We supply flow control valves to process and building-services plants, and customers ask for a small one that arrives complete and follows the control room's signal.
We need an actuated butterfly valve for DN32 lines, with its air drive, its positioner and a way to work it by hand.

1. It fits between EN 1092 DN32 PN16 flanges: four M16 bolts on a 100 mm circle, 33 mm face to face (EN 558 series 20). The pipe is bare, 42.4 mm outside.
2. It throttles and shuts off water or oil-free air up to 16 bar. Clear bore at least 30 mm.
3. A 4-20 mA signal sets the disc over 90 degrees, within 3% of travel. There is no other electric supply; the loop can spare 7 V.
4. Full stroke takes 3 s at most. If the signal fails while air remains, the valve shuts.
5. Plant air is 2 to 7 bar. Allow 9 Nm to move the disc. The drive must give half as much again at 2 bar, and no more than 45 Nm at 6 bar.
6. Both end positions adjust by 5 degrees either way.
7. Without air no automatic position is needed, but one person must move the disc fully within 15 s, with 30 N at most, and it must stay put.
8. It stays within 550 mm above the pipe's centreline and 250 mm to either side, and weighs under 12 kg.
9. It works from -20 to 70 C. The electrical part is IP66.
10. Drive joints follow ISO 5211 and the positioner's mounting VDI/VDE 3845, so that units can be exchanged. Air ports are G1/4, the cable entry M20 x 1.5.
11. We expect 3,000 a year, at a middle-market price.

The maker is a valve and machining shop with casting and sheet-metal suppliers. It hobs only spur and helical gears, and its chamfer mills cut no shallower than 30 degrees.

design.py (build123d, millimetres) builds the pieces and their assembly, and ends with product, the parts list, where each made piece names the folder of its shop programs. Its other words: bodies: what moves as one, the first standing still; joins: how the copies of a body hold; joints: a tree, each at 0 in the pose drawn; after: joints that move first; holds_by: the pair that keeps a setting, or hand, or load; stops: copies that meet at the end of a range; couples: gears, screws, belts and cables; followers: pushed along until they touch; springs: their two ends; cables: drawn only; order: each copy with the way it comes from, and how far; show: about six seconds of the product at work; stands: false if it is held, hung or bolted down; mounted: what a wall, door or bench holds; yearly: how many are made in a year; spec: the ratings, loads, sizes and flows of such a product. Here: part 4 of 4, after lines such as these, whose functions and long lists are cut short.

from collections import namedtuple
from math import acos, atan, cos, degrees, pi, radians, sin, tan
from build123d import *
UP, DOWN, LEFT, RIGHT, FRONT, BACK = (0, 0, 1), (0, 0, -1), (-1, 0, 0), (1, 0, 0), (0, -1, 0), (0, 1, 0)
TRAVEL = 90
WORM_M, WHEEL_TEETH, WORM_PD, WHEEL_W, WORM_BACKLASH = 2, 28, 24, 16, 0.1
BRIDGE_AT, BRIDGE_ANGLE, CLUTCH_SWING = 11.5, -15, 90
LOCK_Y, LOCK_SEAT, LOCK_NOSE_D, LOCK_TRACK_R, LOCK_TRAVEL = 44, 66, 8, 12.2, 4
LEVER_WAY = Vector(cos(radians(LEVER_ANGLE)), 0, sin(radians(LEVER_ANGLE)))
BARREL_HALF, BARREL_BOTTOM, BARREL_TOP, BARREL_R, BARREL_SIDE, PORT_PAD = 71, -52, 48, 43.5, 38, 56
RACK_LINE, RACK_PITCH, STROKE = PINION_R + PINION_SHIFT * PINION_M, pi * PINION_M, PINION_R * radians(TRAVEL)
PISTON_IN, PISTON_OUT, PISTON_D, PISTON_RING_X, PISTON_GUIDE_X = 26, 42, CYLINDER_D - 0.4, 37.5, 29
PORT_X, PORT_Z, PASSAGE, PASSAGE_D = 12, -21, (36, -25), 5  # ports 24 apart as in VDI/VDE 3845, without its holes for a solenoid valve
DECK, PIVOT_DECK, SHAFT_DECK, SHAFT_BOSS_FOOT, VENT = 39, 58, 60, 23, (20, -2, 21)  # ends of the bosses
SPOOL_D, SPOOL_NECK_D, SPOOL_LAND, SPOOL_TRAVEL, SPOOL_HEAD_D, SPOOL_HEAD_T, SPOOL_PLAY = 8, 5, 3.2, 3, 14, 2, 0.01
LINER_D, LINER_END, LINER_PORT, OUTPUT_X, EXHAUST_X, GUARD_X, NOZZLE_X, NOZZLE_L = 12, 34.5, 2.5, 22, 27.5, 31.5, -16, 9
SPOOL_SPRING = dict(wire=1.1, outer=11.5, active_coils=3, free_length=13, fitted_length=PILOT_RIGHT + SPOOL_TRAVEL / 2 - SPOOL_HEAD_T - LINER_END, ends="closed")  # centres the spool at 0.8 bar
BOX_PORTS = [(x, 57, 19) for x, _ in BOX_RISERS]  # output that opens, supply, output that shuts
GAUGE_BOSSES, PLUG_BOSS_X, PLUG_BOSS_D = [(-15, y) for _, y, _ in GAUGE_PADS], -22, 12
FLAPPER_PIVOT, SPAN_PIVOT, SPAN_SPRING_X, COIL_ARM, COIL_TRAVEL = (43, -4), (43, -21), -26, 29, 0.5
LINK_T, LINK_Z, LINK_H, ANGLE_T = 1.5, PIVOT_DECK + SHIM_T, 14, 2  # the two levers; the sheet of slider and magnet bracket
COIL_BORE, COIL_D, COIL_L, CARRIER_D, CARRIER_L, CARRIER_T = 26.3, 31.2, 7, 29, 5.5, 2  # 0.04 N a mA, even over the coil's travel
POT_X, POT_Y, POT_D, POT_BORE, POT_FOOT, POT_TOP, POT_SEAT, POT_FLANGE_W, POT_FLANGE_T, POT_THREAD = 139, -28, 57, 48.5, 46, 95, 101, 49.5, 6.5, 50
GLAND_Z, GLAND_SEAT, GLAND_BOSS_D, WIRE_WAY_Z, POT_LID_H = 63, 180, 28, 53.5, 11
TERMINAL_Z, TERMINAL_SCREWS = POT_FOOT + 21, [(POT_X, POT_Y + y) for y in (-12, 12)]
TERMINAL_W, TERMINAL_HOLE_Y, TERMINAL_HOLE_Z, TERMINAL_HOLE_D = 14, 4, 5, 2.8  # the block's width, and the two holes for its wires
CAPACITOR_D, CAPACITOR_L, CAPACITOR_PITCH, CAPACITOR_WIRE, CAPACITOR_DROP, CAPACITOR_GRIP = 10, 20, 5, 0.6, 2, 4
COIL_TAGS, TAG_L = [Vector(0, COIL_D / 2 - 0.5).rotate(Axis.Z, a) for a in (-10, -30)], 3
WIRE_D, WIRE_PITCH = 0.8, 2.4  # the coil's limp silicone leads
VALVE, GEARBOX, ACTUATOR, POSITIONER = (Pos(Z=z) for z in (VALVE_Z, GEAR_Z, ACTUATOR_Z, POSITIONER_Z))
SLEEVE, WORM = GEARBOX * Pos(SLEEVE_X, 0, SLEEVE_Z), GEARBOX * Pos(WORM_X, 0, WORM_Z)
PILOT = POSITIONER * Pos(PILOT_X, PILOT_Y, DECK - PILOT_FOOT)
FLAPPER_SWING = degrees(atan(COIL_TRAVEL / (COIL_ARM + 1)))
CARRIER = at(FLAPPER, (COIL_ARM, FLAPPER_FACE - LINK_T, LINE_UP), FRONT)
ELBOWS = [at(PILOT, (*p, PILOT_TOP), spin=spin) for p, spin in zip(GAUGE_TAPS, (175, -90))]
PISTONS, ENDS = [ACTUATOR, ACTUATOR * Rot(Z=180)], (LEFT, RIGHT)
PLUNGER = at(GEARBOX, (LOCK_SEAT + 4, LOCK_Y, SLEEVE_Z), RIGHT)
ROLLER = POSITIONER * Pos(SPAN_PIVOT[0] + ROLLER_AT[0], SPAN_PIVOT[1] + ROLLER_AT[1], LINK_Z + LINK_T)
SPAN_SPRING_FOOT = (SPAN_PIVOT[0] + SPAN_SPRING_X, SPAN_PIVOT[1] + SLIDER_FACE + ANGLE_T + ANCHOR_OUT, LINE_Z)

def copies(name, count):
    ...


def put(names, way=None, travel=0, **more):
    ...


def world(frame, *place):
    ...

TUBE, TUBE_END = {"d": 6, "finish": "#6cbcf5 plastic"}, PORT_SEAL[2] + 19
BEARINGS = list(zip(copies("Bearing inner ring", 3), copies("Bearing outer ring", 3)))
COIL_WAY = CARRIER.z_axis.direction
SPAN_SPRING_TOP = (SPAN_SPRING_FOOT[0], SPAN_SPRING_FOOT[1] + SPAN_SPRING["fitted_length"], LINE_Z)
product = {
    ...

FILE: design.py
    "bodies": {
        "frame": ["Valve body-1"],
        "stem": [f"{name}-1" for name in ("Disc", "Stem", "Stem washer", "Coupling", "Key", "Worm wheel", "Pinion", "Stop cam", "Lower pinion O-ring", "Pinion guide ring", "Pinion shim",
                                          "Pinion circlip", "Indicator", "Feedback shaft", "Tongue clip", "Feedback circlip", "Feedback cam", "Cam nut")] + copies("Wheel O-ring", 2),
        **{body: [f"{name}-{k}" for name in ("Piston", "Piston O-ring", "Piston guide ring", "Rack guide")] for k, body in ((1, "right piston"), (2, "left piston"))},
        "sleeve": ["Eccentric sleeve-1", "Clutch lever-1", "Sleeve O-ring-1", "Shaft seal-1", *copies("Shaft bush", 2), *copies("Worm washer", 2)],
        "handwheel": ["Worm-1", "Worm shaft-1", "Worm pin-1", "Handwheel-1", "Handwheel hub-1", "Handwheel washer-1", "Handwheel screw-1"],
        "lock pin": ["Index plunger pin-1"],
        "span lever": ["Span lever-1", "Bearing outer ring-1", "Bearing shim-3", "Bearing inner ring-3", "Roller screw-1", "Roller nut-1", "Span slider-1", *copies("Span screw", 2), "Spring anchor-1", *copies("Zero nut", 2)],
        "roller": ["Bearing outer ring-3"],
        "flapper": ["Flapper-1", "Bearing outer ring-2", "Coil carrier-1", "Force coil-1", "Coil screw-1", "Coil nut-1"],
        "spool": ["Spool-1"],
    },
    # Threadlocker holds the clutch lever and the handwheel and pivot screws; thread sealant closes the nozzle, the plugs and all four stop screws;
    # the gearbox is packed with grease and its cover set on liquid gasket. None of these is listed
    "joins": [
        *[[bush, "Valve body-1", "press"] for bush in ("Foot bush-1", *copies("Neck bush", 2))],
        *[[bush, "Eccentric sleeve-1", "press"] for bush in (*copies("Shaft bush", 2), "Shaft seal-1")],
        *[[plug, "Actuator body-1", "press"] for plug in (*copies("Passage plug", 2), "Pinion bush-1")],
        *[[bush, "Positioner base-1", "press"] for bush in (*copies("Feedback bush", 2), "Wire bush-1")],
        ["Bearing outer ring-1", "Span lever-1", "glue"], ["Bearing outer ring-2", "Flapper-1", "glue"], ["Spool liner-1", "Pilot block-1", "glue"],  # retaining compound
        ["Force coil-1", "Coil carrier-1", "glue"], ["Filter-1", "Restrictor-1", "press"], ["Rear cap-1", "Gear housing-1", "press"], ["Tongue clip-1", "Feedback shaft-1", "clamp"],
        ["Worm pin-1", "Worm shaft-1", "press"], ["Handwheel hub-1", "Handwheel-1", "weld"],
        ["Nameplate-1", "Gear housing-1", "glue"], ["Rating plate-1", "Positioner base-1", "glue"],
        ["Damping capacitor-1", "Terminal block-1", "clamp"],  # both leads under the terminals' screws
    ],

    "joints": [
        {"name": "valve", "type": "hinge", "on": "frame", "moves": "stem", "at": world(VALVE, 0, 0, 0), "axis": UP, "range": [0, TRAVEL]},
        {"name": "lock pin", "type": "slide", "on": "frame", "moves": "lock pin", "at": world(PLUNGER, 0, 0, 0), "axis": RIGHT, "range": [0, LOCK_TRAVEL]},
        # The worm is in mesh at 0, and is swung out of mesh for work on air
        {"name": "clutch", "type": "hinge", "on": "frame", "moves": "sleeve", "at": world(SLEEVE, 0, 0, 0), "axis": BACK, "range": [0, CLUTCH_SWING], "after": {"lock pin": LOCK_TRAVEL}, "holds_by": ["Index plunger pin-1", "Eccentric sleeve-1"]},
        {"name": "handwheel", "type": "hinge", "on": "sleeve", "moves": "handwheel", "at": world(WORM, 0, 0, 0), "axis": FRONT, "range": [0, TRAVEL * WHEEL_TEETH]},
        *[{"name": body, "type": "slide", "on": "frame", "moves": body, "at": world(place, PISTON_IN, 0, 0), "axis": way, "range": [0, STROKE]} for body, place, way in zip(("right piston", "left piston"), PISTONS, (RIGHT, LEFT))],
        {"name": "span lever", "type": "hinge", "on": "frame", "moves": "span lever", "at": world(POSITIONER, *SPAN_PIVOT, LINK_Z), "axis": UP, "range": [-1, 10]},
        {"name": "roller", "type": "hinge", "on": "span lever", "moves": "roller", "at": world(ROLLER, 0, 0, 0), "axis": UP},
        {"name": "flapper", "type": "hinge", "on": "frame", "moves": "flapper", "at": world(POSITIONER, *FLAPPER_PIVOT, LINK_Z), "axis": DOWN, "range": [0, FLAPPER_SWING]},
        {"name": "spool", "type": "slide", "on": "frame", "moves": "spool", "at": world(PILOT, 0, 0, 0), "axis": LEFT, "range": [0, SPOOL_TRAVEL]},
    ],
    # The first couple holds only while the worm is in mesh. On air the pistons drive the valve, and the handwheel stands still
    "couples": [
        {"follows": "valve", "drive": "handwheel", "ratio": 1 / WHEEL_TEETH, "between": ["Worm wheel-1", "Worm-1"]},
        *[{"follows": body, "drive": "valve", "ratio": STROKE / TRAVEL, "between": [f"Piston-{k}", "Pinion-1"]} for k, body in ((1, "right piston"), (2, "left piston"))],
    ],
    "followers": [{"joint": "span lever", "between": ["Bearing outer ring-3", "Feedback cam-1"], "toward": -1}],
    "stops": [
        {"joint": "valve", "at": 0, "between": ["Stop cam-1", "Air stop screw-1"]}, {"joint": "valve", "at": TRAVEL, "between": ["Stop cam-1", "Air stop screw-2"]},
        *[{"joint": "clutch", "at": end, "between": ["Eccentric sleeve-1", "Index plunger body-1"]} for end in (0, CLUTCH_SWING)],
        {"joint": "flapper", "at": 0, "between": ["Coil screw-1", "Pilot block-1"]}, {"joint": "flapper", "at": FLAPPER_SWING, "between": ["Flapper-1", "Nozzle-1"]},
        {"joint": "spool", "at": 0, "between": ["Spool-1", "Diaphragm-1"]}, {"joint": "spool", "at": SPOOL_TRAVEL, "between": ["Spool-1", "Pilot block-1"]},
    ],
    "springs": [
        {"copy": "Span spring-1", "from": ["span lever", world(POSITIONER, *SPAN_SPRING_FOOT)], "to": ["flapper", world(POSITIONER, *SPAN_SPRING_TOP)]},
        {"copy": "Spool spring-1", "from": ["frame", world(PILOT, LINER_END, 0, 0)], "to": ["spool", world(PILOT, LINER_END + SPOOL_SPRING["fitted_length"], 0, 0)]},
    ],
    # Two 6 x 4 air tubes, the two 4 mm tubes to the gauge ports, which all go into their fittings, and the coil's leads; supply tube and signal cable come with the plant
    "cables": [
        *[{**TUBE, "through": [["frame", world(POSITIONER, x, y + TUBE_END, z), BACK], *[["frame", p, way] for p, way in route], ["frame", world(ACTUATOR, port, PORT_PAD + TUBE_END, PORT_Z), FRONT]]} for (x, y, z), port, route in (
            (BOX_PORTS[2], -PORT_X, [((52, 122, 385), (-0.5, 0.1, -1)), ((-8, 126, 265), (-0.15, 0, -1)), ((-5, 110, 225), (0.3, -1, 0)), ((0, 98, 265), (-0.2, 0, 1))]),
            (BOX_PORTS[0], PORT_X, [((22, 132, 405), (-0.2, 0.2, -1)), ((10, 140, 270), DOWN), ((4, 120, 237), (0.3, -1, 0)), ((12, 102, 268), UP)]))],
        *[{**TUBE, "d": 4, "through": [["frame", world(elbow, 18.5, 0, 12), list(elbow.x_axis.direction)], *[["frame", world(POSITIONER, *p), way] for p, way in route], ["frame", world(POSITIONER, *end, PIVOT_DECK + 16.7), DOWN]]}
          for elbow, end, route in zip(ELBOWS, GAUGE_BOSSES[::-1], ([], [((38, -10, 98), (-1, -0.3, 0)), ((4, -21, 96), (-1, -0.3, -0.2))]))],
        *[{"d": WIRE_D, "finish": colour, "through": [
            ["frame", world(POSITIONER, POT_X - TERMINAL_W / 2, POT_Y + TERMINAL_HOLE_Y * s, TERMINAL_Z + TERMINAL_HOLE_Z), LEFT], *[["frame", world(POSITIONER, POT_SEAT + x, POT_Y + s * WIRE_PITCH / 2, WIRE_WAY_Z), LEFT] for x in (17, -7)],
            ["frame", world(POSITIONER, 86 + s, POT_Y + 2 * s, 72), UP], ["frame", world(POSITIONER, 78 + 2 * s, -12, 94), BACK], ["flapper", world(CARRIER, tag.X, tag.Y, CARRIER_L - TAG_L / 2), DOWN]]}
          for s, colour, tag in zip((-1, 1), ("red plastic", "black plastic"), COIL_TAGS)],
    ],
    "order": [
        put("Valve body-1"), put("Foot bush-1", UP, 150), put("Seat-1", FRONT, 40), put("Disc-1", FRONT, 30),
        put("Neck bush-1", UP, 90), put("Neck bush-2", UP, 25), put("Stem O-ring-1", UP, 10),
        put("Stem-1", UP, 155), put("Stem washer-1", UP, 20), put("Stem circlip-1", UP, 20),
        {"group": "sleeve", "steps": [put("Eccentric sleeve-1"), put("Shaft bush-1", FRONT, 100), put("Shaft bush-2", FRONT, 40), put("Sleeve O-ring-1", FRONT, 25)]},
        {"group": "coupling", "steps": [put("Coupling-1"), put("Key-1", RIGHT, 10), put("Worm wheel-1", DOWN, 60), put("Wheel O-ring-1", DOWN, 10), put("Wheel O-ring-2", UP, 65)]},
        {"group": "plunger", "steps": [put(["Index plunger body-1", "Index plunger pin-1"]), put("Plunger nut-1", LEFT, 20)]},
        {"group": "handwheel", "steps": [put("Handwheel-1"), put("Handwheel hub-1", BACK, 20)]},
        {"group": "gearbox", "steps": [
            put("Gear housing-1"), put("@sleeve", BACK, 115), put("Sleeve washer-1", BACK, 10), put("Sleeve circlip-1", BACK, 10), put("Rear cap-1", BACK, 10), put("@plunger", RIGHT, 25), put("@coupling", UP, 55),
            put("Worm-1", path=[[4, 0, 15], [0, 0, 25]]), put(copies("Worm washer", 2), UP, 30), put("Worm shaft-1", FRONT, 100), put("Worm pin-1", UP, 30), put("Shaft seal-1", FRONT, 75), put("Gear cover-1", UP, 70),
            *[put(bolt, path=[[0, 0, 21], [0, y * 40, 0]]) for bolt, y in zip(copies("Gear cover bolt", 4), (-1, 1, -1, 1))],
            put(copies("Gear stop screw", 2), LEFT, 35), put(copies("Gear stop nut", 2), LEFT, 20), put("Nameplate-1", FRONT, 10), put("Clutch lever-1", LEVER_WAY, 20),
            put("@handwheel", FRONT, 25), put("Handwheel washer-1", FRONT, 15), put("Handwheel screw-1", FRONT, 25)]},
        put("@gearbox", UP, 20), put(copies("Valve bolt", 2), DOWN, 22),
        *[{"group": f"piston {k}", "steps": [put(f"Piston-{k}"), put(f"Piston guide ring-{k}", way, 20), put(f"Piston O-ring-{k}", way, 12), put(f"Rack guide-{k}", side, 10)]} for k, way, side in ((1, RIGHT, FRONT), (2, LEFT, BACK))],
        {"group": "pinion", "steps": [put("Pinion-1"), put("Lower pinion O-ring-1", UP, 120), put("Pinion guide ring-1", UP, 120)]},
        {"group": "actuator", "steps": [
            # The stop cam is held through the open bore while the pinion goes in; turning the pinion then draws in both racks
            put("Actuator body-1"), put("Pinion bush-1", UP, 15), put("Stop cam-1", LEFT, 95), put("@pinion", DOWN, 125), put("Upper pinion O-ring-1", UP, 25),
            put("Pinion washer-1", UP, 25), put("Pinion shim-1", UP, 25), put("Pinion circlip-1", UP, 25), put("@piston 1", RIGHT, 100), put("@piston 2", LEFT, 100),
            *[step for k, way, cap in ((1, LEFT, "Left cap-1"), (2, RIGHT, "Right cap-1")) for step in (
                put(f"Passage plug-{k}", way, 10), put(f"Cap O-ring-{k}", way, 10), put(cap, way, 10), put(copies("Cap screw", 8)[4 * k - 4:4 * k], way, 25))],
            put(copies("Air stop screw", 2), BACK, 35), put(copies("Air stop O-ring", 2), BACK, 15), put(copies("Air stop nut", 2), BACK, 15), put(copies("Actuator port seal", 2), BACK, 10), put(copies("Actuator fitting", 2), BACK, 12)]},
        put("@actuator", UP, 20), *[put(bolt, path=[[0, 0, -21], [0, y * 40, 0]]) for bolt, y in zip(copies("Actuator bolt", 2), (-1, 1))],
        put("Lower bracket-1", UP, 25), put(copies("Bracket screw", 4), UP, 20), put("Indicator-1", UP, 20),
        {"group": "restrictor", "steps": [put("Restrictor-1"), put("Filter-1", DOWN, 5), put("Restrictor head O-ring-1", DOWN, 25), put("Restrictor nose O-ring-1", DOWN, 6)]},
        {"group": "pilot", "steps": [
            put("Pilot block-1"), put("Spool liner-1", LEFT, 65), put("Spool spring-1", RIGHT, 15), put("Spool-1", RIGHT, 75), put("Diaphragm-1", RIGHT, 5), put("Pilot cap-1", RIGHT, 5), put(copies("Pilot cap screw", 4), RIGHT, 15),
            put("Gallery plug-1", LEFT, 8), put("Nozzle-1", FRONT, 10), put("@restrictor", UP, 25)]},
        {"group": "anchor", "steps": [put("Spring anchor-1"), put("Zero nut-1", FRONT, 20)]},
        {"group": "slider", "steps": [put("Span slider-1"), put("@anchor", BACK, 15), put("Zero nut-2", FRONT, 12)]},
        {"group": "span lever", "steps": [
            put("Span lever-1"), put(BEARINGS[0], UP, 10), put("Bearing shim-3", UP, 10), put(BEARINGS[2], UP, 10), put("Roller screw-1", UP, 15), put("Roller nut-1", DOWN, 10),
            put("@slider", path=[[0, 0, -1], [0, -25, 0]]), put(copies("Span screw", 2), UP, 10)]},
        {"group": "flapper", "steps": [
            put("Flapper-1"), put(BEARINGS[1], UP, 10), put("Coil carrier-1", COIL_WAY, 10), put("Force coil-1", COIL_WAY, 10), put("Coil screw-1", COIL_WAY, 25), put("Coil nut-1", -COIL_WAY, 10)]},
        {"group": "motor", "steps": [put("Yoke-1"), put("Magnet-1", BACK, 15), put("Pole plate-1", BACK, 15), put("Motor bracket-1", FRONT, 5), put("Yoke screw-1", FRONT, 20)]},
        {"group": "junction lid", "steps": [put("Junction lid-1"), put("Lid O-ring-1", DOWN, 12)]},
        {"group": "positioner", "steps": [
            put("Positioner base-1"), put("Feedback bush-1", DOWN, 35), put("Feedback bush-2", UP, 25), put("Feedback shaft-1", DOWN, 80), put("Feedback circlip-1", DOWN, 70), put("Tongue clip-1", DOWN, 10),
            put("Feedback O-ring-1", UP, 20), put("Thrust washer-1", UP, 20), put("Feedback cam-1", UP, 20), put("Cam nut-1", UP, 20), put(copies("Gauge fitting", 2), UP, 20),
            put(copies("Pilot O-ring", 3), UP, 40), put("@pilot", UP, 40), put(copies("Pilot screw", 2), UP, 55),
            put("Wire bush-1", RIGHT, 10), put("Junction O-ring-1", RIGHT, 20), put("Junction box-1", RIGHT, 20), put(copies("Junction screw", 3)[:2], RIGHT, 20), put("Junction screw-3", RIGHT, 90),
            put(copies("Bearing shim", 2), UP, 20), put("@span lever", path=[[0, -3, 0], [0, 0, 25]]), put("@flapper", UP, 45), put(copies("Pivot screw", 2), UP, 25), put("Span spring-1", UP, 25),
            put("@motor", path=[[0, -9, 0], [0, 0, 50]]), put(copies("Motor screw", 2), UP, 45), put(copies("Gauge elbow", 2), UP, 10), put("Terminal block-1", UP, 45), put(copies("Terminal screw", 2), UP, 50),
            put("Damping capacitor-1", path=[[-CAPACITOR_GRIP - 0.5, 0, 0], [0, 0, 30]]), put("Cable gland-1", RIGHT, 15), put("@junction lid", UP, 15), put("Cover gasket-1", UP, 35), put("Positioner cover-1", UP, 35), put(copies("Cover screw", 4), UP, 60),
            put("Silencer-1", DOWN, 30), put(copies("Gauge plug", 2), LEFT, 10), put(copies("Positioner port seal", 3), BACK, 10), put(copies("Positioner fitting", 3), BACK, 12), put("Rating plate-1", FRONT, 10),
            put("Upper bracket-1", DOWN, 50), put(copies("Spring washer", 2), DOWN, 40), put(copies("Positioner bolt", 2), DOWN, 50)]},
        put("@positioner", UP, 40), put("Leg screw-1", LEFT, 15), put("Leg screw-2", RIGHT, 15),
    ],
    "show": [
        {"move": {"handwheel": TRAVEL * WHEEL_TEETH}, "seconds": 3.5, "steady": True}, {"move": {"handwheel": TRAVEL * WHEEL_TEETH / 3}, "seconds": 2.5, "steady": True},
    ],
    "spec": {
        "ip": 66,
        "mates": [["Valve body-1", "PCD 100"], ["Positioner base-1", "G1/4"], ["Actuator body-1", "G1/4"], ["Junction box-1", "M20x1.5"]],
        "work": [{"drive": "handwheel", "by": "hand", "out": "valve", "travel": TRAVEL, "newtons": 9000}],  # N mm
        "loads": [{"joint": "valve", "newton_metres": 9}, {"in": "Valve body-1", "bar": 16}, {"in": "Actuator body-1", "bar": 7}],
        "flows": [
            {"of": "water", "bar": 16, "in": world(VALVE, 10, -14, 0), "out": world(VALVE, 10, 14, 0), "open": {"handwheel": TRAVEL * WHEEL_TEETH}, "shut": {"handwheel": 0}},
            *[{"of": "air", "bar": 7, "in": world(POSITIONER, *BOX_PORTS[1]), "out": world(POSITIONER, *BOX_PORTS[k]), "open": {"spool": shift}, "shut": {"spool": SPOOL_TRAVEL / 2}} for k, shift in ((0, SPOOL_TRAVEL), (2, 0))],
        ],
    },
}
